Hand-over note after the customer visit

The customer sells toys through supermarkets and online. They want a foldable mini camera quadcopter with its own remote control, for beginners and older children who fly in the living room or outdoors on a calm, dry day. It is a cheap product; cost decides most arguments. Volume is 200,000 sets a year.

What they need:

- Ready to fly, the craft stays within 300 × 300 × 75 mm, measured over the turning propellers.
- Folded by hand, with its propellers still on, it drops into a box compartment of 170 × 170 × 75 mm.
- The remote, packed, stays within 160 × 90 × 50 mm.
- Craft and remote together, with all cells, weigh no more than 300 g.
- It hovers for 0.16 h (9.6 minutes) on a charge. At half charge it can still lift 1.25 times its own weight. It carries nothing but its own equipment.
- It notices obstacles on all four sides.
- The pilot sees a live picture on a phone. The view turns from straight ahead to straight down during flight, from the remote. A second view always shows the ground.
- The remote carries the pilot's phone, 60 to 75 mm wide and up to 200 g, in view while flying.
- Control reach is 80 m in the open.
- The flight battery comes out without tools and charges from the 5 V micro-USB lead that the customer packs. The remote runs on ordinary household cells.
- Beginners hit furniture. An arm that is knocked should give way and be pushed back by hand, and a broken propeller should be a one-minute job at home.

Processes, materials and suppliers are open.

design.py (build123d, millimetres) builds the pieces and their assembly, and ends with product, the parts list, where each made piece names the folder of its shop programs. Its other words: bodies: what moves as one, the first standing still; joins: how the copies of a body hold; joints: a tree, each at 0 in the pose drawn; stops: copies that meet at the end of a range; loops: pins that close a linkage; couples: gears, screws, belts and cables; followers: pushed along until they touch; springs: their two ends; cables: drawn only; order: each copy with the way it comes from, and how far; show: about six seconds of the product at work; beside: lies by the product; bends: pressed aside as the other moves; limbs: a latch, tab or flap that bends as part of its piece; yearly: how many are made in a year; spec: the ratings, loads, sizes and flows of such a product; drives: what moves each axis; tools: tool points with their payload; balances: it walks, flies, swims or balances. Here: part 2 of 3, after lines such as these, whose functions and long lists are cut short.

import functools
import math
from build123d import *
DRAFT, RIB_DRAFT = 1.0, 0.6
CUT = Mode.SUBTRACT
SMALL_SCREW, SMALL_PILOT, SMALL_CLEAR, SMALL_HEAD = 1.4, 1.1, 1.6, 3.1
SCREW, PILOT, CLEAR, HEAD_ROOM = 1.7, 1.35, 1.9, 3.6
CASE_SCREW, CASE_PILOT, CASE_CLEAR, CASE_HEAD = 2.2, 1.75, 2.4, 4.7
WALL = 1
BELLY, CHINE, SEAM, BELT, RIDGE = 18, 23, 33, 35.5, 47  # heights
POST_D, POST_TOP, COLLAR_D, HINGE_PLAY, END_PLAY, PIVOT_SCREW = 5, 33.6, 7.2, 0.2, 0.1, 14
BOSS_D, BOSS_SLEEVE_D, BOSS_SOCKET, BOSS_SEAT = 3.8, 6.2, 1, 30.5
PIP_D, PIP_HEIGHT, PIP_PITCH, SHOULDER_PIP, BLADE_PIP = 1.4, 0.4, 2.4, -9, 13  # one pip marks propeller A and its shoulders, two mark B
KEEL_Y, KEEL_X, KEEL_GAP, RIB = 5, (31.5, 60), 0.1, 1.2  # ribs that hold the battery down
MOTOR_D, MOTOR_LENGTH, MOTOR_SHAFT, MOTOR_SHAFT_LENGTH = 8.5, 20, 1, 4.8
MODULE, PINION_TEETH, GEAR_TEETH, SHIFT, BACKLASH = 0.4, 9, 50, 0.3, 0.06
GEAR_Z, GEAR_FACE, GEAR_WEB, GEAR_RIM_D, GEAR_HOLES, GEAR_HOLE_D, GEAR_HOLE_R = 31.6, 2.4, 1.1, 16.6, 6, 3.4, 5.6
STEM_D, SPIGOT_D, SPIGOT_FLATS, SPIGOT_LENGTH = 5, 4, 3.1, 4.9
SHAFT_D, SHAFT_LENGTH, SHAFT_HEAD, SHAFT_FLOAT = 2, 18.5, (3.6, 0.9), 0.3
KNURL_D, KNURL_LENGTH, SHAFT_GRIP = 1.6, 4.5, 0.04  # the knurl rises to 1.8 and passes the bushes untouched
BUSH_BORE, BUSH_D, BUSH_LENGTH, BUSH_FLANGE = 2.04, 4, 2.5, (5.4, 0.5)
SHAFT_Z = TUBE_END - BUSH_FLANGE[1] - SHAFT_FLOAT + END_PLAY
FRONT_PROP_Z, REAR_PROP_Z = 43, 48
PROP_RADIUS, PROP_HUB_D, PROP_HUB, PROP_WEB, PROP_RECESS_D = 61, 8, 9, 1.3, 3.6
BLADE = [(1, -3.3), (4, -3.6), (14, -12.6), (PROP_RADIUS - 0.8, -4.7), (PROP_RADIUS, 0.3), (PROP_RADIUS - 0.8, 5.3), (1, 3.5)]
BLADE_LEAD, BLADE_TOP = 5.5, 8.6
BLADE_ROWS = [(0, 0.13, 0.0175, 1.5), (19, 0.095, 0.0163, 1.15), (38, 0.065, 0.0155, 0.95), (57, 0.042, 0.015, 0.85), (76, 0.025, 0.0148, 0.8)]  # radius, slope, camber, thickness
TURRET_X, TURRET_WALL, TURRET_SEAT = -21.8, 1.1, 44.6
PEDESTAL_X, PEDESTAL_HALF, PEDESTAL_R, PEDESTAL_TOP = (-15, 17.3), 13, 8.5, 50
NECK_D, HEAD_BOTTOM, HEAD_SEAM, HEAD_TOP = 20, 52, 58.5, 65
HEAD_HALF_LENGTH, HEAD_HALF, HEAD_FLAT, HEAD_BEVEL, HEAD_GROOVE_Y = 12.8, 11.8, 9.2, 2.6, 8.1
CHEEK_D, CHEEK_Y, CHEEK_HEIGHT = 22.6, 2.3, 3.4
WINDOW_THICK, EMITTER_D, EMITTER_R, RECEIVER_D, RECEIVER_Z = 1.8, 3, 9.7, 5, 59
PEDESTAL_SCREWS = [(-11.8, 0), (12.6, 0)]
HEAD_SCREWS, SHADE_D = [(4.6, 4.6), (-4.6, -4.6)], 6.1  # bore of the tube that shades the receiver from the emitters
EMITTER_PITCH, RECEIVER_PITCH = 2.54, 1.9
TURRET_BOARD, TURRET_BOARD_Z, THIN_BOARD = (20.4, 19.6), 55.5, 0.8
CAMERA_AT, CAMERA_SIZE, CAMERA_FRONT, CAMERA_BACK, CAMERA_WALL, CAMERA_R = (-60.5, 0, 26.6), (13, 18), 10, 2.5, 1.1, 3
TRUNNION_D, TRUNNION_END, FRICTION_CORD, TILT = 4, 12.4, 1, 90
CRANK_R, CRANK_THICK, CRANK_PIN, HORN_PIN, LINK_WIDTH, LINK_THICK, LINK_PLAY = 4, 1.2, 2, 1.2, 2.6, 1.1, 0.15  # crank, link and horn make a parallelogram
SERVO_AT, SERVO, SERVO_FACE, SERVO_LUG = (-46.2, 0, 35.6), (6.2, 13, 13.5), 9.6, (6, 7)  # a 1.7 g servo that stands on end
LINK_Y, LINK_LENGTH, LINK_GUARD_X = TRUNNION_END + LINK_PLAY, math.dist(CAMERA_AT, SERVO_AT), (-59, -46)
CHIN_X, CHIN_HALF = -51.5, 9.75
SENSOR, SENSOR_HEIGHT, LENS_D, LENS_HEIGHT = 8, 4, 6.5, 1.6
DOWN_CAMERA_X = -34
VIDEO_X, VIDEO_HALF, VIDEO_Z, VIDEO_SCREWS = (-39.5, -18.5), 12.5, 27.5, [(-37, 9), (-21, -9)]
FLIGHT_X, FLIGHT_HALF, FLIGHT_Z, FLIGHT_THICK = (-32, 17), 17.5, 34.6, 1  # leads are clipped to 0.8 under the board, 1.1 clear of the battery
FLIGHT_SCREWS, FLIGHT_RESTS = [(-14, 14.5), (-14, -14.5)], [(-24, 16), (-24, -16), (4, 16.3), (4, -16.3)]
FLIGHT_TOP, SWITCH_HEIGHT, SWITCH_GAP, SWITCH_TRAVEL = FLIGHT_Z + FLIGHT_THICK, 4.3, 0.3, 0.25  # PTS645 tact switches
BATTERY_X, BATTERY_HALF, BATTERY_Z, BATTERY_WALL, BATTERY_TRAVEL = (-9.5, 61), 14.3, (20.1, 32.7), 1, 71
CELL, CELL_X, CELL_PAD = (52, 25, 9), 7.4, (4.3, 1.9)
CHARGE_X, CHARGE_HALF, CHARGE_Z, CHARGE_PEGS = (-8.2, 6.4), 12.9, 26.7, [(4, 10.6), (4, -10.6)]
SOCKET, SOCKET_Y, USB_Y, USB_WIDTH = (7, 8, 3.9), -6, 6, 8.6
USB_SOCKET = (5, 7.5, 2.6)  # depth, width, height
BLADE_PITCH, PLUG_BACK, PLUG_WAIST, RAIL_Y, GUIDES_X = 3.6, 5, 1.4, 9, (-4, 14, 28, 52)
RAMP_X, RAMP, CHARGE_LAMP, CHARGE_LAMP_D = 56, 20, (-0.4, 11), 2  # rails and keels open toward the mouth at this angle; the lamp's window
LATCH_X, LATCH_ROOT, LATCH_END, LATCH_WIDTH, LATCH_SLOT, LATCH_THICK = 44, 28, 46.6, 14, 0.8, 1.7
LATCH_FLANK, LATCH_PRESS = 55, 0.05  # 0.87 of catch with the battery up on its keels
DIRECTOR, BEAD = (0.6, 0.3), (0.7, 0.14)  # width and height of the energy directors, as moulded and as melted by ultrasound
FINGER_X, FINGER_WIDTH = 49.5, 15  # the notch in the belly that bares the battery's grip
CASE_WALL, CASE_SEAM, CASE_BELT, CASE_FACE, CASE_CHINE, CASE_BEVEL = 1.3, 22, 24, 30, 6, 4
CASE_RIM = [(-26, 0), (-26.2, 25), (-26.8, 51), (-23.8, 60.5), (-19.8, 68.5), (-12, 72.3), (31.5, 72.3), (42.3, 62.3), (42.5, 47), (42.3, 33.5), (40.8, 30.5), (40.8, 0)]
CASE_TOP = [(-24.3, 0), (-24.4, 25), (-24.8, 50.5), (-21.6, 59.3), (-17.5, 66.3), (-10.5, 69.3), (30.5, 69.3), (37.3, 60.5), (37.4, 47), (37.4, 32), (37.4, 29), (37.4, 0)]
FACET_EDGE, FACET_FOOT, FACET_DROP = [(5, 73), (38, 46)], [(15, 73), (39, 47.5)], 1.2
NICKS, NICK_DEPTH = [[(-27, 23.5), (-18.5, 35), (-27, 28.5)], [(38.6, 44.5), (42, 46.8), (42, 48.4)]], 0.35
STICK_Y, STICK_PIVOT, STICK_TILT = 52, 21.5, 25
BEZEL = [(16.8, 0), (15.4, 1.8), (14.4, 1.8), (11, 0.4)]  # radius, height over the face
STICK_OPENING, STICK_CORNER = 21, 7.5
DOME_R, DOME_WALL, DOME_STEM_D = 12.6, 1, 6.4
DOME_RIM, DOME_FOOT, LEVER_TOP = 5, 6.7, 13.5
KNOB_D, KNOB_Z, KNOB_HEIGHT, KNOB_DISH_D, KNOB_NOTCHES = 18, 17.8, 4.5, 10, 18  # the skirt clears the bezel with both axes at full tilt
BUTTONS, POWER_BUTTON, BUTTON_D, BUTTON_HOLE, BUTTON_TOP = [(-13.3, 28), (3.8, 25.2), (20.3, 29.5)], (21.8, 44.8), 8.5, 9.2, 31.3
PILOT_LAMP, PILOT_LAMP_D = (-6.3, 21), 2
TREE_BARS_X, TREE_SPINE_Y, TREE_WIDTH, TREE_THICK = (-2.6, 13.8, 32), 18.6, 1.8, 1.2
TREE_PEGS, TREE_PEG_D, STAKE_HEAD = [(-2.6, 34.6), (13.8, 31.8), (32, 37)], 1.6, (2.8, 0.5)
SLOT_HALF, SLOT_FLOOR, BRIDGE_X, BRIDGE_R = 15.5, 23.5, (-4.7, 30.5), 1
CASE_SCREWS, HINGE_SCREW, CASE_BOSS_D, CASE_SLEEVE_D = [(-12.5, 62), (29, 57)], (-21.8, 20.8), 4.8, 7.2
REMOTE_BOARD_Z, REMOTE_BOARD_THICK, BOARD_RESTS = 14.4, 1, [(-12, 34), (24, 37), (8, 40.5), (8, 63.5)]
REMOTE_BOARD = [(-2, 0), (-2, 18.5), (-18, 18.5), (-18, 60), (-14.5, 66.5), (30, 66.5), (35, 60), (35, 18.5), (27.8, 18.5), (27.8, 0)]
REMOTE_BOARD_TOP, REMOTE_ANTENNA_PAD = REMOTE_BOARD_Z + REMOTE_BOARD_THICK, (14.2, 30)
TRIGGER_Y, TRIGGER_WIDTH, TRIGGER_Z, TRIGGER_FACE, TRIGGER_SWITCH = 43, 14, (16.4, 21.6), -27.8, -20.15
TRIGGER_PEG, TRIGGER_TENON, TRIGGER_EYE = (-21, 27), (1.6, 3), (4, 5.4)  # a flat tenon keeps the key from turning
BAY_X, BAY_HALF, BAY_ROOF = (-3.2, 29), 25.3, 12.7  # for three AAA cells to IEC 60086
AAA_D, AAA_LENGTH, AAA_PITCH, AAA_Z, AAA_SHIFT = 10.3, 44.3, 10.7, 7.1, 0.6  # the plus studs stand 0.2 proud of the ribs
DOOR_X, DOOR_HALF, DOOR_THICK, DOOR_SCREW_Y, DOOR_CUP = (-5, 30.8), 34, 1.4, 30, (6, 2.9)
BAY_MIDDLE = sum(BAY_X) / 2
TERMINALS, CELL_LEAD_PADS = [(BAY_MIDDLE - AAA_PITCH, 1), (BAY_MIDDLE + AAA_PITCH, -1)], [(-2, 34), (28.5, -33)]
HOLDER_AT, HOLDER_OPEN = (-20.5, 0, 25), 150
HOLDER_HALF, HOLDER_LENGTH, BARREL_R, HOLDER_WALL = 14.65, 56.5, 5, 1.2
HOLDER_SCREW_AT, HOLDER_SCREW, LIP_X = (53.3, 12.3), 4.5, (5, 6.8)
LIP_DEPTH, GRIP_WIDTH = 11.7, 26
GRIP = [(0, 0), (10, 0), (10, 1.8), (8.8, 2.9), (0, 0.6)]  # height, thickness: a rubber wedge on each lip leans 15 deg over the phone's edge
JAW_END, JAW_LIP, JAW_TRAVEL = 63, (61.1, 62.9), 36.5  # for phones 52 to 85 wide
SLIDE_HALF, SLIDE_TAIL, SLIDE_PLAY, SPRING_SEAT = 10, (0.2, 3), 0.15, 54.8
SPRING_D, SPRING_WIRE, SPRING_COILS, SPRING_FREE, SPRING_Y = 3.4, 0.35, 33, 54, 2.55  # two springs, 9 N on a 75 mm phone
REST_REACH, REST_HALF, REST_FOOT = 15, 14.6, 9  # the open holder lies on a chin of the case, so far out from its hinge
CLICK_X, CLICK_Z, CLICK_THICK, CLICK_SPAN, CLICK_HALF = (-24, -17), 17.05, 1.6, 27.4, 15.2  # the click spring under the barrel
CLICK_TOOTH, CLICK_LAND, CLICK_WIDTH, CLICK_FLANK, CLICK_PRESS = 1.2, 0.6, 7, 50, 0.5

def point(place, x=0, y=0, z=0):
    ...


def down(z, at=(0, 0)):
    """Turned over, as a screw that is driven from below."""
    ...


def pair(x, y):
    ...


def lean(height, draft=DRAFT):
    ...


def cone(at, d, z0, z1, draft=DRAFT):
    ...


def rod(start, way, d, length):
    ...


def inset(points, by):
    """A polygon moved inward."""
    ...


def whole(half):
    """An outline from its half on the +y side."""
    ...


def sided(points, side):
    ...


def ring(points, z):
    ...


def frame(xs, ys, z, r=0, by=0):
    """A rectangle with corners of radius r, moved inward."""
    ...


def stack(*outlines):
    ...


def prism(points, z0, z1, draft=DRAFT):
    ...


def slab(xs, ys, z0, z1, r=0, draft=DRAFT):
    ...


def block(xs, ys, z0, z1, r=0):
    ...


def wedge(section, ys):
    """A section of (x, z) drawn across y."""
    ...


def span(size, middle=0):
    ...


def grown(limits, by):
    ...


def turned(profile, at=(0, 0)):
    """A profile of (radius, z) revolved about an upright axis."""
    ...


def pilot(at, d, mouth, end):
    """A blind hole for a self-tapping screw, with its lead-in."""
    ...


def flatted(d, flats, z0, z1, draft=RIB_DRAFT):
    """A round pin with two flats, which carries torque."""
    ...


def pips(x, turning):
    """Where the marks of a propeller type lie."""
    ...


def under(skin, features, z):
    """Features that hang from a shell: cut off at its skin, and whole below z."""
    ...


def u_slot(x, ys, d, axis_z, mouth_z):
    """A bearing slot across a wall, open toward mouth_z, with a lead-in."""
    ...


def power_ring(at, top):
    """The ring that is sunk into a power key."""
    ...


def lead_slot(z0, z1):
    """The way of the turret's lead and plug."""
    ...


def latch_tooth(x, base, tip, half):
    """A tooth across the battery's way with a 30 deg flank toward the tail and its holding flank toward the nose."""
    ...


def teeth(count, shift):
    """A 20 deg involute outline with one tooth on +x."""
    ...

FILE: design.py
def main_gear(prop_z):
    seat = prop_z - GEAR_Z
    with BuildPart() as gear:
        extrude(teeth(GEAR_TEETH, -SHIFT), GEAR_FACE, dir=(0, 0, 1))
        add(cone((0, 0), GEAR_RIM_D, GEAR_FACE - GEAR_WEB, 0, -3) - cone((0, 0), STEM_D, 0, GEAR_FACE, -3), mode=CUT)
        with BuildSketch():
            with PolarLocations(GEAR_HOLE_R, GEAR_HOLES):
                Circle(GEAR_HOLE_D / 2)
        extrude(amount=GEAR_FACE, mode=CUT)
        # The stem carries the propeller on two flats
        add(cone((0, 0), STEM_D, seat, GEAR_FACE, -RIB_DRAFT))
        add(flatted(SPIGOT_D, SPIGOT_FLATS, seat, seat + SPIGOT_LENGTH))
        chamfer(gear.edges().group_by(Axis.Z)[-1], 0.2)
        add(pilot((0, 0), SMALL_PILOT, seat + SPIGOT_LENGTH, (seat + FRONT_PROP_Z - GEAR_Z) / 2), mode=CUT)
        # The shaft is pressed home on the step and the floor of its bore, which sets the rotor's end float
        r, step, floor = (SHAFT_D - SHAFT_GRIP) / 2, SHAFT_Z + SHAFT_LENGTH - KNURL_LENGTH - GEAR_Z, SHAFT_Z + SHAFT_LENGTH - GEAR_Z
        neck = (KNURL_D - SHAFT_GRIP) / 2
        add(turned([(0, 0), (r + 0.25, 0), (r, 0.3), (r, step - 0.35), (neck, step), (neck, floor), (0, floor)]), mode=CUT)
    return gear.part


def make_front_gear():
    return main_gear(FRONT_PROP_Z)


def make_rear_gear():
    return main_gear(REAR_PROP_Z)


def shaft_profile():
    r, neck, step, (head_d, head) = SHAFT_D / 2, KNURL_D / 2, SHAFT_LENGTH - KNURL_LENGTH, SHAFT_HEAD
    return [(0, -head), (head_d / 2 - 0.2, -head), (head_d / 2, 0.2 - head), (head_d / 2, 0), (r, 0), (r, step - 0.35), (neck, step),
            (neck, SHAFT_LENGTH - 0.3), (neck - 0.15, SHAFT_LENGTH), (0, SHAFT_LENGTH)]


def make_rotor_shaft():
    with BuildPart() as shaft:
        with BuildSketch(Plane.XZ):
            Polygon(*shaft_profile(), align=None)
        revolve(axis=Axis.Z)
    return shaft.part


def make_bush():
    with BuildPart() as bush:
        add([cone((0, 0), BUSH_FLANGE[0], 0, BUSH_FLANGE[1], 0), cone((0, 0), BUSH_D, 0, -BUSH_LENGTH, 0)])
        chamfer(bush.edges().group_by(Axis.Z)[0], 0.2)
        Hole(BUSH_BORE / 2)
    return bush.part


def armature(play=0.0):
    return turned([(0, 1 - MOTOR_LENGTH - play), (MOTOR_SHAFT / 2 + play, 1 - MOTOR_LENGTH - play), (MOTOR_SHAFT / 2 + play, 3 - MOTOR_LENGTH - play), (3.6 + play, 3 - MOTOR_LENGTH - play),
                   (3.6 + play, play - 2), (MOTOR_SHAFT / 2 + play, play - 2), (MOTOR_SHAFT / 2 + play, MOTOR_SHAFT_LENGTH), (0, MOTOR_SHAFT_LENGTH)])


def make_motor_can():
    with BuildPart() as can:
        add(cone((0, 0), MOTOR_D, 0, -MOTOR_LENGTH, 0))
        chamfer(can.edges().group_by(Axis.Z)[-1], 0.3)
        add([cone((0, 0), 3, 0, 0.6, 0)])
        add(armature(0.03), mode=CUT)
    return can.part


def make_motor_rotor():
    with BuildPart() as rotor:
        add(armature())
    return rotor.part


def blade_sheet(way, ys, upper=0.0, floor=None):
    """The cambered, twisted sheet that a blade is cut from. upper: where its top lies in the thickness; floor: a flat underside in place of the blade's."""
    sections = []
    for radius, slope, camber, thick in BLADE_ROWS:
        def camber_line(depth):
            d0, d1 = (BLADE_LEAD - y for y in ys)
            z0, z1 = (BLADE_TOP - depth - slope * d - camber * d * d for d in (d0, d1))
            return (radius, way * ys[0], z0), (radius, way * sum(ys) / 2, z0 - (slope + 2 * camber * d0) * (d1 - d0) / 2), (radius, way * ys[1], z1)
        top = camber_line(upper * thick)
        under = camber_line(thick) if floor is None else [(x, y, floor) for x, y, _ in top]
        sections.append(Wire([Edge.make_bezier(*top), Edge.make_line(top[2], under[2]), Edge.make_bezier(*under[::-1]), Edge.make_line(under[0], top[0])]))
    return Solid.make_loft(sections)


def propeller(way):
    with BuildSketch() as plan:
        Polygon(*sided(BLADE, way)[::way], align=None)
        corners = plan.vertices().sort_by(Axis.X)
        fillet(corners[-3:-1], 2.6)
        fillet(corners[3], 1)
    blade = blade_sheet(way, (-14, 7)) & Solid.extrude(plan.face(), (0, 0, PROP_HUB + 4)).moved(Pos(0, 0, -2))
    blade += blade_sheet(way, (-14, 7), 0.5).moved(Pos(0, 0, -PIP_HEIGHT)) & Compound([cone(at, PIP_D, 0, PROP_HUB, 0) for at in pips(BLADE_PIP, way)])
    r = PROP_HUB_D / 2
    with BuildPart() as prop:
        add(turned([(0, 0), (r - 0.5, 0), (r, PROP_HUB - 3.4), (r, PROP_HUB - 0.6), (r - 0.7, PROP_HUB - 0.4), (r - 0.9, PROP_HUB), (0, PROP_HUB)]))
        add([blade, Rot(0, 0, 180) * blade])
        # Seat on the gear's flats
        add([flatted(SPIGOT_D + 0.12, SPIGOT_FLATS + 0.12, 0, SPIGOT_LENGTH), cone((0, 0), SPIGOT_D + 0.6, 0, 0.3, 45), cone((0, 0), SMALL_CLEAR, 0, PROP_HUB, 0)], mode=CUT)
        add(cone((0, 0), PROP_RECESS_D, PROP_HUB, SPIGOT_LENGTH + PROP_WEB, 2), mode=CUT)
    return prop.part


def make_propeller_a():
    return propeller(-1)


def make_propeller_b():
    return propeller(1)


# Turret
def pedestal_skin(wall=0.0):
    with BuildPart() as skin:
        add(slab(grown(PEDESTAL_X, -wall), grown(span(2 * PEDESTAL_HALF), -wall), TURRET_SEAT - bool(wall), PEDESTAL_TOP - wall, PEDESTAL_R - wall, 4))
        fillet(skin.edges().group_by(Axis.Z)[-1], 1.5 - wall)
        add(cone((0, 0), NECK_D - 2 * wall, PEDESTAL_TOP - wall, HEAD_BOTTOM - wall, 2))
    return skin.part


def make_turret_pedestal():
    with BuildPart() as pedestal:
        add(pedestal_skin())
        add(pedestal_skin(TURRET_WALL), mode=CUT)
        # Bosses and holes
        add(pedestal_skin(TURRET_WALL / 2) & Compound([cone(at, BOSS_D, TURRET_SEAT, PEDESTAL_TOP, -DRAFT) for at in PEDESTAL_SCREWS]))
        add([pilot(at, PILOT, TURRET_SEAT, PEDESTAL_TOP - 1) for at in PEDESTAL_SCREWS], mode=CUT)
        add([lead_slot(PEDESTAL_TOP, HEAD_BOTTOM), *[cone(at, CLEAR, PEDESTAL_TOP, HEAD_BOTTOM, 0) for at in HEAD_SCREWS]], mode=CUT)
    return pedestal.part


def head_skin(way, wall=0.0):
    """The upper (1) or lower (-1) half of the turret's head."""
    z = lambda height: HEAD_SEAM + way * height
    height, start = HEAD_TOP - HEAD_SEAM, -float(bool(wall))
    levels = [(start, 0, HEAD_HALF - wall), (height - HEAD_BEVEL - 0.4 * wall, 0.05, HEAD_HALF - wall - 0.2), (height - wall, 0.09, HEAD_FLAT - 0.45 * wall)]
    r = CHEEK_D / 2 - wall
    with BuildPart() as skin:
        add(stack(*[frame(span(2 * (HEAD_HALF_LENGTH - wall - back)), span(2 * half), z(h)) for h, back, half in levels]))
        add([turned([(0, z(start)), (r, z(start)), (r - 0.15, z(CHEEK_HEIGHT - 0.7 * wall)), (r - 3, z(CHEEK_HEIGHT + 1.1 - wall)), (0, z(CHEEK_HEIGHT + 1.1 - wall))], at) for at in pair(0, CHEEK_Y)])
    return skin.part


def emitter_holes():
    return [rod(start, way, EMITTER_D + 0.15, 40) for start, way in (((-20, 0, HEAD_SEAM), (1, 0, 0)), ((0, -20, HEAD_SEAM), (0, 1, 0)))]


def make_turret_tray():
    with BuildPart() as tray:
        add(head_skin(-1))
        add([head_skin(-1, TURRET_WALL), *emitter_holes()], mode=CUT)
        # Board posts and holes
        add([cone(at, BOSS_D + 0.2, TURRET_BOARD_Z, HEAD_BOTTOM + TURRET_WALL, -DRAFT) for at in HEAD_SCREWS])
        add([lead_slot(HEAD_BOTTOM, TURRET_BOARD_Z), *[cone(at, CLEAR, HEAD_BOTTOM, TURRET_BOARD_Z, 0) for at in HEAD_SCREWS]], mode=CUT)
    return tray.part


def make_turret_cover():
    board_top = TURRET_BOARD_Z + THIN_BOARD
    with BuildPart() as cover:
        add(head_skin(1))
        add([head_skin(1, TURRET_WALL), *emitter_holes(), cone((0, 0), RECEIVER_D + 0.2, HEAD_SEAM, HEAD_TOP, 0)], mode=CUT)
        add([block(span(30), span(0.7, side * HEAD_GROOVE_Y), HEAD_TOP - 0.2, HEAD_TOP) for side in (-1, 1)], mode=CUT)
        # Screw bosses, tied to the tube that stands on the board and walls the receiver off from the emitters
        roof = HEAD_TOP - TURRET_WALL
        add([cone(at, BOSS_D, board_top, roof, -RIB_DRAFT) for at in HEAD_SCREWS] + [cone((0, 0), SHADE_D + 2 * TURRET_WALL, board_top, roof, -RIB_DRAFT)])
        add(Rot(0, 0, 45) * slab(span(math.dist(*HEAD_SCREWS)), span(2 * RIB), board_top, roof, draft=-RIB_DRAFT))
        add(turned([(0, board_top), (SHADE_D / 2 + 0.3, board_top), (SHADE_D / 2, board_top + 0.3), (SHADE_D / 2 - lean(roof - board_top, RIB_DRAFT), roof), (0, roof)]), mode=CUT)
        add([pilot(at, PILOT, board_top, HEAD_TOP - TURRET_WALL - 0.3) for at in HEAD_SCREWS], mode=CUT)
    return cover.part


def make_turret_window():
    height = HEAD_TOP - HEAD_SEAM
    outline = whole([(-height, HEAD_FLAT), (HEAD_BEVEL - height, HEAD_HALF - 0.2), (height - HEAD_BEVEL, HEAD_HALF - 0.2), (height, HEAD_FLAT)])
    with BuildPart() as window:
        add(stack(ring(inset(outline, 0.3), 0), ring(inset(outline, 0.4), 1), ring(inset(outline, 2.2), WINDOW_THICK)))
        with Locations((0, 0, WINDOW_THICK)):
            CounterSinkHole((EMITTER_D + 0.15) / 2, 2.4, counter_sink_angle=110)
    return window.part


def make_turret_board():
    with BuildPart() as board:
        with BuildSketch():
            RectangleRounded(*TURRET_BOARD, 1.5)
            with Locations(*HEAD_SCREWS):
                Circle(CLEAR / 2, mode=CUT)
        extrude(amount=THIN_BOARD)
    return board.part


def make_ir_emitter():
    """A 3 mm lamp that looks along +x, with its leads bent down to the board."""
    drop = HEAD_SEAM - TURRET_BOARD_Z - THIN_BOARD
    with BuildPart() as lamp:
        add(rod((0, 0, 0), (1, 0, 0), EMITTER_D, 5.2))
        fillet(lamp.edges().group_by(Axis.X)[-1], 1.4)
        add(rod((0, 0, 0), (1, 0, 0), EMITTER_D + 0.8, 1))
        add([block((-2, 0), span(0.5, y), -0.25, 0.25) + block((-2, -1.5), span(0.5, y), -drop, 0) for y in span(EMITTER_PITCH)])
    return lamp.part


def make_ir_receiver():
    drop = RECEIVER_Z - TURRET_BOARD_Z - THIN_BOARD
    with BuildPart() as dome:
        add(cone((0, 0), RECEIVER_D, 0, 8.6, 0))
        fillet(dome.edges().group_by(Axis.Z)[-1], 2.4)
        add([cone((0, 0), RECEIVER_D + 0.8, 0, 1, 0), *[block(span(0.5, k * RECEIVER_PITCH), span(0.5), -drop, 0) for k in (-1, 0, 1)]])
    return dome.part


# Cameras: the housing is built with its lens toward +z, about the tilt axis
def camera_skin(wall=0.0):
    xs, ys = (grown(span(size), -wall) for size in CAMERA_SIZE)
    r = CAMERA_R - wall
    with BuildPart() as skin:
        add(stack(frame(xs, ys, BEAD[1] - CAMERA_BACK - bool(wall), r), frame(xs, ys, 0, r), frame(xs, ys, CAMERA_FRONT - wall, r, lean(CAMERA_FRONT - wall))))
        if not wall:
            chamfer(skin.edges().group_by(Axis.Z)[-1], 0.5)
    return skin.part


def make_camera_shell():
    face = CAMERA_FRONT - CAMERA_WALL
    with BuildPart() as shell:
        add(camera_skin())
        add([cone((0, 0), LENS_D + 3.2, CAMERA_FRONT, CAMERA_FRONT + 0.7, 25), rod((0, -TRUNNION_END, 0), (0, 1, 0), TRUNNION_D, 2 * TRUNNION_END)])
        ends = shell.edges().group_by(Axis.Y)
        chamfer(ends[0], 0.3)
        # Collars locate it between the chin's walls; the crank's pin takes the tilt link
        add(rod((0, 0.05 - CHIN_HALF, 0), (0, 1, 0), TRUNNION_D + 0.6, 2 * CHIN_HALF - 0.1))
        add([block((-CRANK_R - 1.5, 0), (TRUNNION_END - CRANK_THICK, TRUNNION_END), -1.5, 1.5), rod((-CRANK_R, TRUNNION_END, 0), (0, 1, 0), CRANK_PIN, LINK_THICK + LINK_PLAY)])
        chamfer(shell.edges().group_by(Axis.Y)[-1], 0.2)
        add([camera_skin(CAMERA_WALL), cone((0, 0), LENS_D + 0.2, face, CAMERA_FRONT + 1, 0)], mode=CUT)
        add([block(span(CAMERA_SIZE[0] - CAMERA_WALL), span(CAMERA_WALL, side * (SENSOR + 0.2 + CAMERA_WALL) / 2), face - 2.5, face) for side in (-1, 1)])
    return shell.part


def weld_ridge(xs, ys, r, z, way, melted):
    """The energy director along the middle of a wall's end, or the bead that it melts to."""
    width, height = BEAD if melted else DIRECTOR
    tip = width if melted else 0.06
    outer, inner = (stack(frame(xs, ys, z, r, side * width / 2), frame(xs, ys, z + way * height, r, side * tip / 2)) for side in (-1, 1))
    return outer - inner


def make_camera_back():
    return camera_back(True)


def camera_back(welded):
    xs, ys = (span(size) for size in CAMERA_SIZE)
    with BuildPart() as back:
        add(block(xs, ys, -CAMERA_BACK - CAMERA_WALL, -CAMERA_BACK, CAMERA_R))
        chamfer(back.edges().group_by(Axis.Z)[0], 0.4)
        add(block(grown(xs, -CAMERA_WALL - 0.05), grown(ys, -CAMERA_WALL - 0.05), -CAMERA_BACK, 1 - CAMERA_BACK, CAMERA_R - CAMERA_WALL))
        add(block(grown(xs, -2 * CAMERA_WALL - 0.05), grown(ys, -2 * CAMERA_WALL - 0.05), -CAMERA_BACK, 1 - CAMERA_BACK, 1), mode=CUT)
        add(weld_ridge(grown(xs, -CAMERA_WALL / 2), grown(ys, -CAMERA_WALL / 2), CAMERA_R - CAMERA_WALL / 2, -CAMERA_BACK, 1, welded))
        add(block(span(1.6), span(7), -CAMERA_BACK - CAMERA_WALL, 0, 0.5), mode=CUT)  # for the flat cable
    return back.part


def make_camera_module():
    with BuildPart() as module:
        add([block(span(SENSOR), span(SENSOR), -SENSOR_HEIGHT, 0), cone((0, 0), LENS_D, 0, LENS_HEIGHT, 0)])
        add(cone((0, 0), 4, LENS_HEIGHT, LENS_HEIGHT - 0.6, 60), mode=CUT)
    return module.part


def make_servo_case():
    """About its output shaft, which lies along y."""
    thick, deep, long = SERVO
    with BuildPart() as case:
        add([block(span(thick), (SERVO_FACE - deep, SERVO_FACE), thick / 2 - long, thick / 2), block(span(thick), SERVO_LUG, thick / 2 - long - 3, thick / 2 + 3)])
        add(rod((0, SERVO_FACE, 0), (0, 1, 0), thick - 0.6, 1))
        add(rod((0, SERVO_FACE - 3.03, 0), (0, 1, 0), 2.56, 5), mode=CUT)
    return case.part


def make_servo_horn():
    with BuildPart() as horn:
        with BuildSketch(Plane.XZ.offset(-TRUNNION_END)):
            Circle(2.2)
            with Locations((0, -CRANK_R / 2)):
                SlotCenterToCenter(CRANK_R, 3, rotation=90)
            with Locations((0, -CRANK_R)):
                Circle(HORN_PIN / 2 + 0.05, mode=CUT)
        extrude(amount=CRANK_THICK)
        add(rod((0, SERVO_FACE - 3, 0), (0, 1, 0), 2.5, TRUNNION_END - SERVO_FACE + 3))
    return horn.part


def make_tilt_link():
    """An eye for the camera's crank and a pin for the servo's horn."""
    with BuildPart() as link:
        with BuildSketch():
            Circle(CRANK_PIN / 2 + LINK_THICK)
            with Locations((LINK_LENGTH / 2, 0)):
                SlotCenterToCenter(LINK_LENGTH, LINK_WIDTH)
            Circle(CRANK_PIN / 2 + 0.05, mode=CUT)
        extrude(amount=-LINK_THICK)
        add(cone((LINK_LENGTH, 0), HORN_PIN, 0, CRANK_THICK + LINK_PLAY, 0))
        chamfer(link.edges().group_by(Axis.Z)[-1], 0.2)
    return link.part


def make_friction_ring():
    with BuildPart() as o_ring:
        Torus((TRUNNION_D + FRICTION_CORD) / 2, FRICTION_CORD / 2)
    return o_ring.part


def make_video_board():
    middle = sum(VIDEO_X) / 2
    with BuildPart() as board:
        add(block(VIDEO_X, span(2 * VIDEO_HALF), 0, THIN_BOARD, 1))
        add([block(span(9, middle + 2), span(9, -2), THIN_BOARD, 1.8), block(span(10, middle + 4), span(7, 7.5), THIN_BOARD, 2.4)])  # processor, radio can
        # Both flat cable sockets lie on top, with their mouths at the edge
        add([block(span(3.5, VIDEO_X[0] + 2), span(9), THIN_BOARD, 2), block(span(9, DOWN_CAMERA_X), span(3.5, 2 - VIDEO_HALF), THIN_BOARD, 2)])
        add([cone(at, CLEAR, 0, THIN_BOARD, 0) for at in VIDEO_SCREWS], mode=CUT)
    return board.part


def make_flight_board():
    with BuildPart() as board:
        add(block(FLIGHT_X, span(2 * FLIGHT_HALF), 0, FLIGHT_THICK, 1.5))
        add([cone(at, CLEAR, 0, FLIGHT_THICK, 0) for at in FLIGHT_SCREWS], mode=CUT)
    return board.part


def connector(width, depth, height, plug):
    """A side-entry header with its keyed plug pushed in from +x; the solder pins are left off"""
    with BuildPart() as mated:
        add(block(span(depth), span(width), 0, height))
        add(block((0, depth / 2 + 1.6), span(plug), 0.04 * height, 0.96 * height))
        add(block((0, depth / 2), span(width / 3), 0.85 * height, height), mode=CUT)
    return mated.part


def make_motor_connector():  # Molex Pico-Lock 504050-0291
    return connector(6.75, 6.1, 2, 5.6)


def make_turret_connector():  # JST SM07B-SRSS-TB
    return connector(9, 4.3, 2.9, 8.9)


def make_video_connector():  # JST SM03B-SRSS-TB
    return connector(5, 4.3, 2.9, 4.9)


def make_servo_connector():  # JST SM03B-SRSS-TB
    return connector(5, 4.3, 2.9, 4.9)


def make_lamp_connector():  # JST SM02B-SRSS-TB
    return connector(4, 4.3, 2.9, 3.9)


# Battery module
BATTERY_SEAM, SOCKET_Z = BATTERY_Z[1] - BATTERY_WALL, CHARGE_Z + THIN_BOARD


def battery_skin(wall=0.0):
    return slab(grown(BATTERY_X, -wall), grown(span(2 * BATTERY_HALF), -wall), BATTERY_SEAM - BEAD[1] + 0.5 * bool(wall), BATTERY_Z[0] + wall, 1.5 - wall, RIB_DRAFT)


def battery_notches():
    """For the power socket and the micro-USB B socket."""
    return [slab(span(4, BATTERY_X[0]), span(width, y), SOCKET_Z - 0.2, BATTERY_Z[1], draft=-DRAFT) for y, width in ((SOCKET_Y, SOCKET[1] + 0.2), (USB_Y, USB_WIDTH))]


def make_battery_case():
    floor = BATTERY_Z[0] + BATTERY_WALL
    with BuildPart() as case:
        add(battery_skin())
        chamfer(case.edges().group_by(Axis.Z)[0], 0.5)
        add([battery_skin(BATTERY_WALL), *battery_notches()], mode=CUT)
        # Posts and a rib under the board
        add([cone(at, 2.8, CHARGE_Z, floor, -RIB_DRAFT) + cone(at, 1.5, CHARGE_Z, SOCKET_Z + 0.6, 3) for at in CHARGE_PEGS])
        add(slab(span(RIB, CHARGE_X[0] + 2.6), span(2 * BATTERY_HALF - 1.2), CHARGE_Z, floor, draft=-RIB_DRAFT))
        # The tooth that clicks past the latch, and the grip that a fingertip draws it out by
        tip = BELLY + WALL + END_PLAY
        add(Rot(0, 0, 180) * latch_tooth(lean(BATTERY_Z[0] - 0.03 - tip, 90 - LATCH_FLANK) - LATCH_X - LATCH_PRESS, BATTERY_Z[0], tip, LATCH_WIDTH / 2 - 1))
        add(block((BATTERY_X[1] - 1.7, BATTERY_X[1] - 0.15), span(FINGER_WIDTH - 2), BELLY, BATTERY_Z[0] + 0.5))
    return case.part


def make_battery_lid():
    return battery_lid(True)

def battery_lid(welded):
    xs, ys = BATTERY_X, span(2 * BATTERY_HALF)
    with BuildPart() as lid:
        add(block(xs, ys, BATTERY_SEAM, BATTERY_Z[1], 1.5))
        chamfer(lid.edges().group_by(Axis.Z)[-1], 0.4)
        add(weld_ridge(grown(xs, -BATTERY_WALL / 2), grown(ys, -BATTERY_WALL / 2), 1.5 - BATTERY_WALL / 2, BATTERY_SEAM, -1, welded) - battery_notches())
        # Tongues locate it between the case's walls
        add([block((CELL_X, xs[1] - 4), span(RIB, side * (BATTERY_HALF - BATTERY_WALL - 0.05 - RIB / 2)), BATTERY_SEAM - 0.8, BATTERY_SEAM) for side in (-1, 1)])
        add(block(span(RIB, xs[1] - BATTERY_WALL - 0.05 - RIB / 2), span(16), BATTERY_SEAM - 0.8, BATTERY_SEAM))
        # Sleeves hold the board down on its pegs
        add([cone(at, 3.6, SOCKET_Z + 0.03, BATTERY_SEAM, -DRAFT) - cone(at, 1.7, SOCKET_Z, BATTERY_SEAM) for at in CHARGE_PEGS])
        add(cone(CHARGE_LAMP, CHARGE_LAMP_D, BATTERY_SEAM, BATTERY_Z[1], -15), mode=CUT)
    return lid.part


def make_pouch_cell():
    with BuildPart() as cell:
        Box(*CELL, align=(Align.MIN, Align.CENTER, Align.MIN))
        fillet(cell.edges().filter_by(Axis.X), 2)
    return cell.part


def make_charge_board():
    with BuildPart() as board:
        add(block(CHARGE_X, span(2 * CHARGE_HALF), 0, THIN_BOARD, 0.8))
        add([cone(at, 1.6, 0, THIN_BOARD, 0) for at in CHARGE_PEGS], mode=CUT)
    return board.part


def contact_blades(play=0.0):
    return [block((0, 5 + play), span(0.6 + play, side * BLADE_PITCH / 2), 0.9 - play, SOCKET[2] - 0.9 + play) for side in (-1, 1)]


def make_battery_socket():
    with BuildPart() as socket:
        add(block((0, SOCKET[0]), span(SOCKET[1]), 0, SOCKET[2]))
        add(contact_blades(0.04), mode=CUT)
    return socket.part


def make_usb_socket():
    """A micro-USB B socket with its mouth at x = 0; the solder pins are left off"""
    deep, wide, high = USB_SOCKET
    with BuildPart() as socket:
        add(block((0, deep), span(wide), 0, high))
        add(block((0, deep - 0.8), span(wide - 0.6), 0.4, high - 0.35), mode=CUT)
        add(block((0.8, deep - 0.5), span(3.7), 1.3, 1.9))
    return socket.part


def make_battery_plug():
    """It hangs under the flight board, and its waist slides into the slot of the bay's end wall; the solder pins are left off"""
    with BuildPart() as plug:
        add([block((-PLUG_BACK, -PLUG_WAIST), span(SOCKET[1]), 0, FLIGHT_Z - SOCKET_Z), block((-PLUG_WAIST, 0), span(SOCKET[1] - 2), 0, SOCKET[2]), *contact_blades()])
    return plug.part


def screw(d, length):
    """A pan-head self-tapping screw with a cross recess."""
    r, head = 0.95 * d, 0.83 * d
    with BuildPart() as part:
        add(turned([(0, -length), (0.1 * d, -length), (d / 2, 0.8 * d - length), (d / 2, 0), (r, 0), (r, 0.55 * head), (0.68 * r, head), (0, head)]))
        add([block(span(a * d), span(b * d), 0.4 * head, head) for a, b in ((1, 0.24), (0.24, 1))], mode=CUT)
    return part.part


def sunk_screw(d, length):
    """A countersunk self-tapping screw with a cross recess, about the top of its head."""
    with BuildPart() as part:
        add(turned([(0, -length), (0.1 * d, -length), (d / 2, 0.8 * d - length), (d / 2, -d / 2), (d - 0.1, -0.1), (d - 0.1, 0), (0, 0)]))
        add([block(span(a * d), span(b * d), -0.4 * d, 0) for a, b in ((0.9, 0.24), (0.24, 0.9))], mode=CUT)
    return part.part


# Remote
OPEN_HOLDER = Location(HOLDER_AT, (0, -HOLDER_OPEN, 0))
HINGE_BOSSES = pair(*HINGE_SCREW)
CASE_BOSSES = [at for spot in CASE_SCREWS for at in pair(*spot)]
FACE_BUTTONS = [at for spot in BUTTONS for at in pair(*spot)] + [POWER_BUTTON]
TREE_STAKES = [at for spot in TREE_PEGS for at in pair(*spot)]
DOOR_SCREWS = pair(BAY_MIDDLE, DOOR_SCREW_Y)
FACE_UNDER = CASE_FACE - CASE_WALL


def top_skin(wall=0.0):
    rim, top, low = whole(CASE_RIM), whole(CASE_TOP), CASE_SEAM - bool(wall)
    level = lambda outline, by, z: ring([p for p, q in zip(inset(outline, by), outline) if q[1]], z)
    with BuildPart() as skin:
        add(stack(level(rim, wall, low), level(rim, wall + 0.1, CASE_BELT - 0.3 * wall), level(top, 0.65 * wall, CASE_FACE - wall)))
        for side in (-1, 1):
            corner = [(50, 47), (50, 80), (15, 80)]
            add(stack(ring(sided(FACET_FOOT + corner, side), CASE_FACE - FACET_DROP - wall), ring(sided(FACET_EDGE + corner, side), CASE_FACE + 0.1 - wall)), mode=CUT)
            add(turned([(BEZEL[0][0], FACE_UNDER - wall), *[(r, CASE_FACE + h - wall) for r, h in BEZEL], (0, CASE_FACE + BEZEL[-1][1] - wall), (0, FACE_UNDER - wall)], (0, side * STICK_Y)))
        add(slab((-40, 60), grown(span(2 * SLOT_HALF), wall), CASE_FACE + 1, SLOT_FLOOR - wall, draft=RIB_DRAFT), mode=CUT)
        add([block(xs, grown(span(2 * SLOT_HALF - 2 * lean(CASE_FACE + 1 - SLOT_FLOOR, RIB_DRAFT)), wall), low, SLOT_FLOOR - wall) for xs in ((-40, BRIDGE_X[0]), (BRIDGE_X[1], 60))], mode=CUT)
    return skin.part


def hinge_slot():
    return u_slot(HOLDER_AT[0], span(2 * SLOT_HALF + 2 * CASE_WALL + 2), TRUNNION_D + 0.2, HOLDER_AT[2], CASE_SEAM - 1)


def remote_top():
    """As moulded, but for the ends of the button trees' pegs."""
    with BuildPart() as top:
        add(top_skin())
        add([top_skin(CASE_WALL), hinge_slot()], mode=CUT)
        for side in (-1, 1):
            add(block(span(STICK_OPENING), span(STICK_OPENING, side * STICK_Y), CASE_BELT, CASE_FACE + 3, STICK_CORNER), mode=CUT)
            add(prism(sided(NICKS[0], side), CASE_FACE - NICK_DEPTH, CASE_FACE + 1, 0), mode=CUT)
        add(Compound([prism(sided(NICKS[1], side), CASE_BELT, CASE_FACE + 1, 0) for side in (-1, 1)]) - top_skin(NICK_DEPTH), mode=CUT)
        # The bridge's rear edge is rounded
        half, centre = SLOT_HALF - 0.2, (BRIDGE_X[1] - BRIDGE_R, SLOT_FLOOR - BRIDGE_R)
        add(block((centre[0], BRIDGE_X[1]), span(2 * half), centre[1], SLOT_FLOOR) - rod((centre[0], -half, centre[1]), (0, 1, 0), 2 * BRIDGE_R, 2 * half), mode=CUT)
        add([cone(at, d, CASE_BELT, CASE_FACE, 0) for at, d in [(PILOT_LAMP, PILOT_LAMP_D), *[(at, BUTTON_HOLE) for at in FACE_BUTTONS]]], mode=CUT)
        # Screw bosses, two of them beside the holder's trunnions, the shoulder keys' keepers and the button trees' pegs
        bosses = [(at, REMOTE_BOARD_TOP) for at in CASE_BOSSES] + [(at, REMOTE_BOARD_Z) for at in HINGE_BOSSES]
        keepers = [slab(span(TRIGGER_EYE[0] - 1, x), span(RIB, y), TRIGGER_Z[1] + 0.05, CASE_FACE, draft=-RIB_DRAFT) for x, y in pair(*TRIGGER_PEG)]
        add(under(top_skin(CASE_WALL / 2), [cone(at, CASE_BOSS_D, foot, CASE_FACE + 2, -RIB_DRAFT) for at, foot in bosses] + keepers, CASE_SEAM))
        add([pilot(at, CASE_PILOT, foot, FACE_UNDER - 2) for at, foot in bosses], mode=CUT)
        add([cone(at, TREE_PEG_D, FACE_UNDER, FACE_UNDER - TREE_THICK, 0) for at in TREE_STAKES])
    return top.part


def make_remote_top():
    low = FACE_UNDER - TREE_THICK
    with BuildPart() as top:
        add(remote_top())
        add([cone(at, STAKE_HEAD[0], low, low - STAKE_HEAD[1], 0) for at in TREE_STAKES])  # headed hot
    return top.part


def bottom_skin(wall=0.0):
    rim, top = whole(CASE_RIM), CASE_SEAM + bool(wall)
    level = lambda by, z: ring([p for p, q in zip(inset(rim, by), rim) if q[1]], z)
    with BuildPart() as skin:
        add(stack(level(CASE_BEVEL + 0.55 * wall, wall), level(wall + lean(top - CASE_CHINE, 2), CASE_CHINE + 0.3 * wall), level(wall, top)))
        add(slab(grown(BAY_X, wall), grown(span(2 * BAY_HALF), wall), BAY_ROOF + wall, -1, draft=-RIB_DRAFT), mode=CUT)
        add(block(grown(DOOR_X, wall + 0.15), grown(span(2 * DOOR_HALF), wall + 0.15), -1, DOOR_THICK + wall, 3 + wall), mode=CUT)
        add([cone(at, DOOR_CUP[0] + 0.4 + 2 * wall, DOOR_CUP[1] + wall, -1, -DRAFT) for at in DOOR_SCREWS], mode=CUT)
    return skin.part


def bottom_notches():
    """Open toward the seam: the holder's two gates, the cell leads' notches and the shoulder keys' windows."""
    top, ys = CASE_SEAM + 1, span(2 * SLOT_HALF - 0.2)
    sill = HOLDER_AT[2] - BARREL_R - 0.05
    notches = [slab((CASE_RIM[0][0] - 0.3, HOLDER_AT[0]), ys, sill, top, draft=-DRAFT), slab((BRIDGE_X[1] + 5, 48), ys, HOLDER_AT[2] - LIP_DEPTH - 0.5, top, draft=-DRAFT)]
    notches += [slab(span(2.4, x), (side * (BAY_HALF - 0.3), side * (BAY_HALF + 3)), BAY_ROOF - 3, top, draft=-DRAFT) for x, side in TERMINALS]
    return notches + [slab((-32, -22), span(TRIGGER_WIDTH + 0.6, side * TRIGGER_Y), TRIGGER_Z[0] - 0.3, top, draft=-DRAFT) for side in (-1, 1)]


def case_wells():
    return [cone(at, CASE_HEAD, REMOTE_BOARD_Z - CASE_WALL, -1, -RIB_DRAFT) for at in CASE_BOSSES + HINGE_BOSSES]


def rest_skin(wall=0.0):
    """The chin under the open holder. Its front wall leans out to meet the holder."""
    tip_x, _, tip_z = point(OPEN_HOLDER, REST_REACH, 0, BARREL_R)
    foot_x, back, half = CASE_RIM[0][0] + 0.5, CASE_RIM[0][0] + 4, REST_HALF - wall
    reach, shift = (tip_x - foot_x) * (CASE_FACE - REST_FOOT) / (tip_z - REST_FOOT), 1.15 * wall
    return stack(frame((foot_x + shift, back), span(2 * (half - lean(CASE_FACE - REST_FOOT))), REST_FOOT), frame((foot_x + reach + shift, back), span(2 * half), CASE_FACE))


def over_rest():
    """What the open holder takes; only the chin's outer rim touches it."""
    back = BARREL_R + 0.02
    return OPEN_HOLDER * wedge([(-10, back + 0.8), (REST_REACH - 2, back), (30, back), (30, -20), (-10, -20)], span(60))


def click_seat(side):
    """Two stepped ribs that carry one end of the click spring."""
    ys, top = (side * CLICK_SPAN / 2, side * (SLOT_HALF + 0.5)), HOLDER_AT[2] - BARREL_R - 0.1
    ribs = slab(grown(CLICK_X, 1.2), ys, top, 0, draft=-RIB_DRAFT) - slab(grown(CLICK_X, -1), span(60), top, -1, draft=RIB_DRAFT)
    return ribs - block(grown(CLICK_X, 0.03), span(60), CLICK_Z, top)


def door_pilots():
    return [pilot(at, PILOT, DOOR_CUP[1], DOOR_CUP[1] + 5.5) for at in DOOR_SCREWS]


def make_remote_bottom():
    with BuildPart() as bottom:
        add(bottom_skin())
        add(bottom_skin(CASE_WALL), mode=CUT)
        # Walls of the two wells that the holder's barrel and jaw dip into
        wells = []
        for xs in ((-32, BRIDGE_X[0]), (BRIDGE_X[1], 48)):
            walls = slab(grown(xs, CASE_WALL - 0.2), grown(span(2 * SLOT_HALF), CASE_WALL - 0.2), CASE_SEAM, 0, draft=-RIB_DRAFT)
            wells.append(walls - slab(xs, span(2 * SLOT_HALF - 0.2), CASE_SEAM, -1, draft=RIB_DRAFT))
        wells.append(slab((BRIDGE_X[1] - 0.5, 48), span(1), HOLDER_AT[2] - LIP_DEPTH - 1, 0, draft=-RIB_DRAFT))
        # Screw sleeves, board rests, key posts and door bosses
        wells += [cone(at, CASE_SLEEVE_D, REMOTE_BOARD_Z, 0, -RIB_DRAFT) for at in CASE_BOSSES + HINGE_BOSSES]
        wells += [slab(span(3, HINGE_SCREW[0]), (side * (SLOT_HALF + 0.5), side * HINGE_SCREW[1]), REMOTE_BOARD_Z, 0, draft=-RIB_DRAFT) for side in (-1, 1)]
        wells += [cone(at, 2.2, REMOTE_BOARD_Z, 0, -RIB_DRAFT) for spot in BOARD_RESTS for at in pair(*spot)]
        wells += [slab(span(TRIGGER_TENON[0], x), span(TRIGGER_EYE[1] + 0.6, y), TRIGGER_Z[0], 0, draft=-RIB_DRAFT) for x, y in pair(*TRIGGER_PEG)]
        wells += [cone(at, BOSS_D, DOOR_CUP[1] + 6.7, 0, -DRAFT) for at in DOOR_SCREWS]
        add([bottom_skin(CASE_WALL / 2) & well for well in wells])
        add(bottom_notches() + case_wells() + door_pilots() + [cone(at, CASE_CLEAR, 0, CASE_SEAM, 0) for at in CASE_BOSSES + HINGE_BOSSES], mode=CUT)
        # Tenons for the shoulder keys
        for at in pair(*TRIGGER_PEG):
            xs, ys = (span(size + 0.04, middle) for size, middle in zip(TRIGGER_TENON, at))
            add([block(xs, ys, TRIGGER_Z[0], TRIGGER_Z[1] - 0.8), slab(xs, ys, TRIGGER_Z[1] - 0.8, TRIGGER_Z[1] - 0.2, draft=25)])
        # The chin that the open holder lies on, and the seats of its click spring
        add(rest_skin() - bottom_skin(CASE_WALL / 2) - over_rest())
        add(rest_skin(CASE_WALL), mode=CUT)
        add([bottom_skin(CASE_WALL / 2) & click_seat(side) for side in (-1, 1)])
        # Saddles under the holder's trunnions
        add([block(span(TRUNNION_D - 0.2, HOLDER_AT[0]), span(1.2, side * (SLOT_HALF + 0.6)), CASE_SEAM, HOLDER_AT[2] - TRUNNION_D / 2 - END_PLAY) for side in (-1, 1)])
        # Ribs that the cell contacts slide behind
        ribs_x = [BAY_X[0] + 0.5, BAY_MIDDLE - AAA_PITCH / 2, BAY_MIDDLE + AAA_PITCH / 2, BAY_X[1] - 0.5]
        add([slab(span(2.6, x), span(1.2, side * (BAY_HALF - 1.7)), AAA_Z - 2, BAY_ROOF + 0.3, draft=-RIB_DRAFT) for x in ribs_x for side in (-1, 1)])
    return bottom.part


def make_cell_door():
    with BuildPart() as door:
        add(block(DOOR_X, span(2 * DOOR_HALF), 0, DOOR_THICK, 3))
        add([cone(at, DOOR_CUP[0], DOOR_THICK, DOOR_CUP[1]) for at in DOOR_SCREWS])
        with Locations(*[Location((*at, 0), (180, 0, 0)) for at in DOOR_SCREWS]):
            CounterBoreHole(CLEAR / 2, HEAD_ROOM / 2, 1.7)
        add([block(span(3 * AAA_PITCH - 2, BAY_MIDDLE), span(1.2, y), DOOR_THICK, AAA_Z - AAA_D / 2 - 0.05) for y in (-12, 12)])
    return door.part


def tree_layout(side):
    """The buttons of one hand, and the bar that each hangs on."""
    return sided(BUTTONS + [POWER_BUTTON] * (side > 0), side), TREE_BARS_X + TREE_BARS_X[-1:]


def button_tree(side):
    low = FACE_UNDER - TREE_THICK
    spots, bars = tree_layout(side)
    r = BUTTON_D / 2
    with BuildPart() as tree:
        add(block(grown((bars[0], bars[-1]), TREE_WIDTH / 2), span(TREE_WIDTH, side * TREE_SPINE_Y), low, FACE_UNDER))
        for (x, y), bar, (_, peg_y) in zip(spots, bars, TREE_PEGS + TREE_PEGS[-1:]):
            add(block(span(TREE_WIDTH, bar), (side * TREE_SPINE_Y, side * max(abs(y) + TREE_WIDTH / 2, peg_y)), low, FACE_UNDER))
            add(block((x, bar), span(TREE_WIDTH, y), low, FACE_UNDER - 0.1))
            add(turned([(0, low), (r, low), (r - 0.08, BUTTON_TOP - 0.7), (r - 1.4, BUTTON_TOP - 0.2), (0, BUTTON_TOP)], (x, y)))
            add(cone((x, y), BUTTON_D - 2.2, low, BUTTON_TOP - 1.5, 2), mode=CUT)
            add(cone((x, y), 2.2, REMOTE_BOARD_TOP + SWITCH_HEIGHT + SWITCH_GAP, BUTTON_TOP - 1, -RIB_DRAFT))
        if side > 0:
            add(power_ring(POWER_BUTTON, BUTTON_TOP - 0.1), mode=CUT)
        add([cone(at, 3.8, low, FACE_UNDER, 0) for at in sided(TREE_PEGS, side)])
        add([cone(at, TREE_PEG_D + 0.06, low, FACE_UNDER, 0) for at in sided(TREE_PEGS, side)], mode=CUT)
    return tree.part


def make_left_buttons():
    return button_tree(-1)


def make_right_buttons():
    return button_tree(1)


def make_shoulder_key():
    """Cap, spring arm and eye; turned over, it serves the other hand."""
    low, high = span(TRIGGER_Z[1] - TRIGGER_Z[0])
    (peg_x, peg_y), ys = TRIGGER_PEG, span(TRIGGER_WIDTH, TRIGGER_Y)
    with BuildPart() as key:
        for z in (low, high):
            add(slab((TRIGGER_FACE, peg_x - 0.6), ys, 0, z, 1))
            add([slab((TRIGGER_FACE + 1.3, peg_x + 1), grown(ys, -1.3), 0, z, draft=-DRAFT)], mode=CUT)
            add([slab((TRIGGER_FACE + 0.6, TRIGGER_SWITCH - SWITCH_GAP), span(1.6, TRIGGER_Y), 0, z), slab(span(1.2, peg_x - 1.3), (peg_y + 2, ys[0] + 1), 0, z)])
            add(slab(*map(span, TRIGGER_EYE, TRIGGER_PEG), 0, z, 0.6))
        add(block(*map(span, TRIGGER_TENON, TRIGGER_PEG), low, high), mode=CUT)
    return key.part


def make_remote_board():
    with BuildPart() as board:
        with BuildSketch() as outline:
            Polygon(*remote_board_outline(), align=None)
            fillet(outline.vertices(), 1)
            with Locations(*CASE_BOSSES):
                Circle(CASE_CLEAR / 2, mode=CUT)
        extrude(amount=REMOTE_BOARD_THICK)
    return board.part


def remote_board_outline():
    return [p for p in whole(REMOTE_BOARD) if p[1]][::-1]


def stick_yoke(play=0.0):
    return rod((0, -5 - play, 0), (0, 1, 0), 9 + 2 * play, 10 + 2 * play) + rod((0, -6.3, 0), (0, 1, 0), 3 + 2 * play, 12.6)


def stick_knuckle(play=0.0):
    return rod((-2 - play, 0, 0), (1, 0, 0), 6 + 2 * play, 4 + 2 * play) + rod((-4, 0, 0), (1, 0, 0), 2 + 2 * play, 8)


def make_stick_base():
    """The frame of a two-axis thumb stick module with its potentiometers, about its pivot."""
    low = REMOTE_BOARD_TOP - STICK_PIVOT
    with BuildPart() as base:
        add([block(span(13), span(13), low, 3.4, 1), block((6.5, 9.3), span(9), low, 3.2), block(span(9), (6.5, 9.3), low, 3.2)])
        add([stick_yoke(0.04), slab(span(4.5), span(8), 0, 4, draft=-STICK_TILT)], mode=CUT)
    return base.part


def make_stick_yoke():
    with BuildPart() as yoke:
        add(stick_yoke())
        add([stick_knuckle(0.04), slab(span(4.5), span(4.5), 0, 5, draft=-STICK_TILT) & block(span(4.08), span(12), 0, 5)], mode=CUT)
    return yoke.part


def make_stick_lever():
    with BuildPart() as lever:
        add([stick_knuckle(), cone((0, 0), SPIGOT_D, 0, DOME_FOOT, 0), flatted(SPIGOT_D, SPIGOT_FLATS, DOME_FOOT, LEVER_TOP)])
    return lever.part


def make_stick_dome():
    with BuildPart() as dome:
        Sphere(DOME_R)
        Sphere(DOME_R - DOME_WALL, mode=CUT)
        split(bisect_by=Plane.XY.offset(DOME_RIM))
        add([cone((0, 0), DOME_STEM_D, DOME_R - 1, DOME_FOOT), cone((0, 0), DOME_STEM_D, DOME_R - 1, KNOB_Z)])
        add(flatted(SPIGOT_D, SPIGOT_FLATS, KNOB_Z, KNOB_Z + 2.7))
        # Pushed on the lever's flats; the skirt is wider than the case's opening and so keeps it on
        add(flatted(SPIGOT_D - 0.04, SPIGOT_FLATS - 0.04, DOME_FOOT, LEVER_TOP + 0.5), mode=CUT)
    return dome.part


def make_stick_knob():
    r, dish = KNOB_D / 2, KNOB_DISH_D / 2
    with BuildPart() as knob:
        with BuildSketch(Plane.XZ):
            with BuildLine():
                Polyline((1, KNOB_HEIGHT - 0.6), (0, KNOB_HEIGHT - 0.6), (0, 0), (DOME_STEM_D / 2, 0), (DOME_STEM_D / 2 + 0.1, 2.8), (dish + 0.4, 2.8), (r - 1.3, 1.2), (r - 1.2, 0), (r, 0), (r - 0.1, 2.2), (dish + 0.8, KNOB_HEIGHT), (dish, KNOB_HEIGHT))
                RadiusArc((dish, KNOB_HEIGHT), (1, KNOB_HEIGHT - 0.6), 16)
            make_face()
        revolve(axis=Axis.Z)
        flute = Plane((dish + 0.8, 0, KNOB_HEIGHT), x_dir=(r - dish - 0.9, 0, 2.2 - KNOB_HEIGHT), z_dir=(KNOB_HEIGHT - 2.2, 0, r - dish - 0.9)) * block((0.2, 6), span(0.9), -0.35, 1)
        add([Rot(0, 0, 360 / KNOB_NOTCHES * k) * flute for k in range(KNOB_NOTCHES)], mode=CUT)
        add(flatted(SPIGOT_D + 0.1, SPIGOT_FLATS + 0.1, 0, 2.8), mode=CUT)
    return knob.part


def barrel(wall, way):
    """The upper (1) or lower (-1) half of the hinge barrel."""
    return rod((0, wall - HOLDER_HALF, 0), (0, 1, 0), 2 * (BARREL_R - wall), 2 * (HOLDER_HALF - wall)) & slab(span(12), span(2 * (HOLDER_HALF - wall)), 0, way * 6)


def trunnions(way):
    """Arm and cover each carry half, so that the bearings and friction rings hold the two together at the hinge."""
    reach = SLOT_HALF + CASE_WALL + 0.5
    return rod((0, -reach, 0), (0, 1, 0), TRUNNION_D, 2 * reach) & block(span(12), span(2 * reach), 0, way * 6)


def holder_skin(wall=0.0):
    return barrel(wall, 1) + slab((0, HOLDER_LENGTH - wall), span(2 * (HOLDER_HALF - wall)), 0, BARREL_R - wall)


def slide_gate():
    return slab((HOLDER_LENGTH - 4, HOLDER_LENGTH + 2), span(2 * SLIDE_HALF + 0.5), 0, BARREL_R - HOLDER_WALL)


def click_tooth(x, tip, way):
    """A tooth that points up (1) or down (-1). Its steep flank holds the holder open; the other leads in."""
    base, land = tip - way * (CLICK_TOOTH + 0.4), way * CLICK_LAND / 2
    return wedge([(x - land - way * lean(tip - base, 45), base), (x - land, tip), (x + land, tip), (x + land + way * lean(tip - base, 90 - CLICK_FLANK), base)], span(CLICK_WIDTH))


def make_holder_click():
    """A beam on two seats, about the middle of its underside; the barrel's tooth bends it 1.05 and stays on its flank."""
    xs, barrel_z = span(CLICK_X[1] - CLICK_X[0]), HOLDER_AT[2] - BARREL_R - CLICK_Z
    nose = HOLDER_AT[0] - sum(CLICK_X) / 2 - CLICK_LAND - lean(CLICK_TOOTH - 0.05 - CLICK_PRESS, 90 - CLICK_FLANK)
    with BuildPart() as spring:
        add([block(xs, span(2 * CLICK_HALF), 0, CLICK_THICK), click_tooth(nose, barrel_z - 0.05, 1)])
        add([block(xs, (side * (CLICK_HALF - 1.2), side * CLICK_HALF), CLICK_THICK, barrel_z - 0.1) for side in (-1, 1)])
        chamfer(spring.edges().group_by(Axis.Z)[0].filter_by(Axis.Y), 0.3)
    return spring.part


def make_holder_grip():
    with BuildPart() as grip:
        with BuildSketch(Plane.XZ):
            Polygon(*GRIP, align=None)
        extrude(amount=GRIP_WIDTH / 2, both=True)
    return grip.part


def make_holder_arm():
    roof, stop = BARREL_R - HOLDER_WALL, SLIDE_TAIL[1] + JAW_TRAVEL
    with BuildPart() as arm:
        add([holder_skin(), trunnions(1)])
        add(Rot(0, HOLDER_OPEN, 0) * click_tooth(0, -BARREL_R - CLICK_TOOTH, -1))
        add([holder_skin(HOLDER_WALL), slide_gate()], mode=CUT)
        # Guides whose ends stop the jaw, screw bosses and the springs' seats
        add([slab((stop, HOLDER_LENGTH - 0.5), span(RIB, side * (SLIDE_HALF + 0.25 + RIB / 2)), 0, roof + 0.2, draft=-RIB_DRAFT) for side in (-1, 1)])
        add([slab((HOLDER_SCREW_AT[0] - 1.7, HOLDER_LENGTH - 0.5), (side * (SLIDE_HALF + 0.5), side * (HOLDER_HALF - 0.5)), 0, roof + 0.2, draft=-RIB_DRAFT) for side in (-1, 1)])
        add([slab((SPRING_SEAT, HOLDER_LENGTH - 0.3), span(SPRING_D - 0.3, side * SPRING_Y), 0, roof + 0.2, draft=-RIB_DRAFT) for side in (-1, 1)])
        add([pilot(at, SMALL_PILOT, 0, roof) for at in pair(*HOLDER_SCREW_AT)], mode=CUT)
    return arm.part


def make_holder_cover():
    with BuildPart() as cover:
        add([barrel(0, -1), trunnions(-1), slab((0, HOLDER_LENGTH), span(2 * HOLDER_HALF), 0, -HOLDER_WALL)])
        add([slab(LIP_X, span(2 * HOLDER_HALF - 0.4), -HOLDER_WALL, -LIP_DEPTH), slab((BARREL_R - 2, LIP_X[0] + 0.5), span(2 * HOLDER_HALF - 0.4), -HOLDER_WALL, -3.2)])
        add(barrel(HOLDER_WALL, -1), mode=CUT)
        # Two lugs locate it inside the arm's walls
        add([block(span(6, HOLDER_SCREW_AT[0] - 6), span(1.4, side * (HOLDER_HALF - HOLDER_WALL - 0.9)), 0, 2) for side in (-1, 1)])
        with Locations(*[down(-HOLDER_WALL, at) for at in pair(*HOLDER_SCREW_AT)]):
            CounterSinkHole(SMALL_CLEAR / 2, SMALL_SCREW + 0.1, HOLDER_WALL, 90)
    return cover.part


def jaw_pockets():
    return [slab((HOLDER_LENGTH + 1.5, JAW_END - 1.6), (side * 0.6, side * (HOLDER_HALF - 1)), BARREL_R, 0) for side in (-1, 1)]
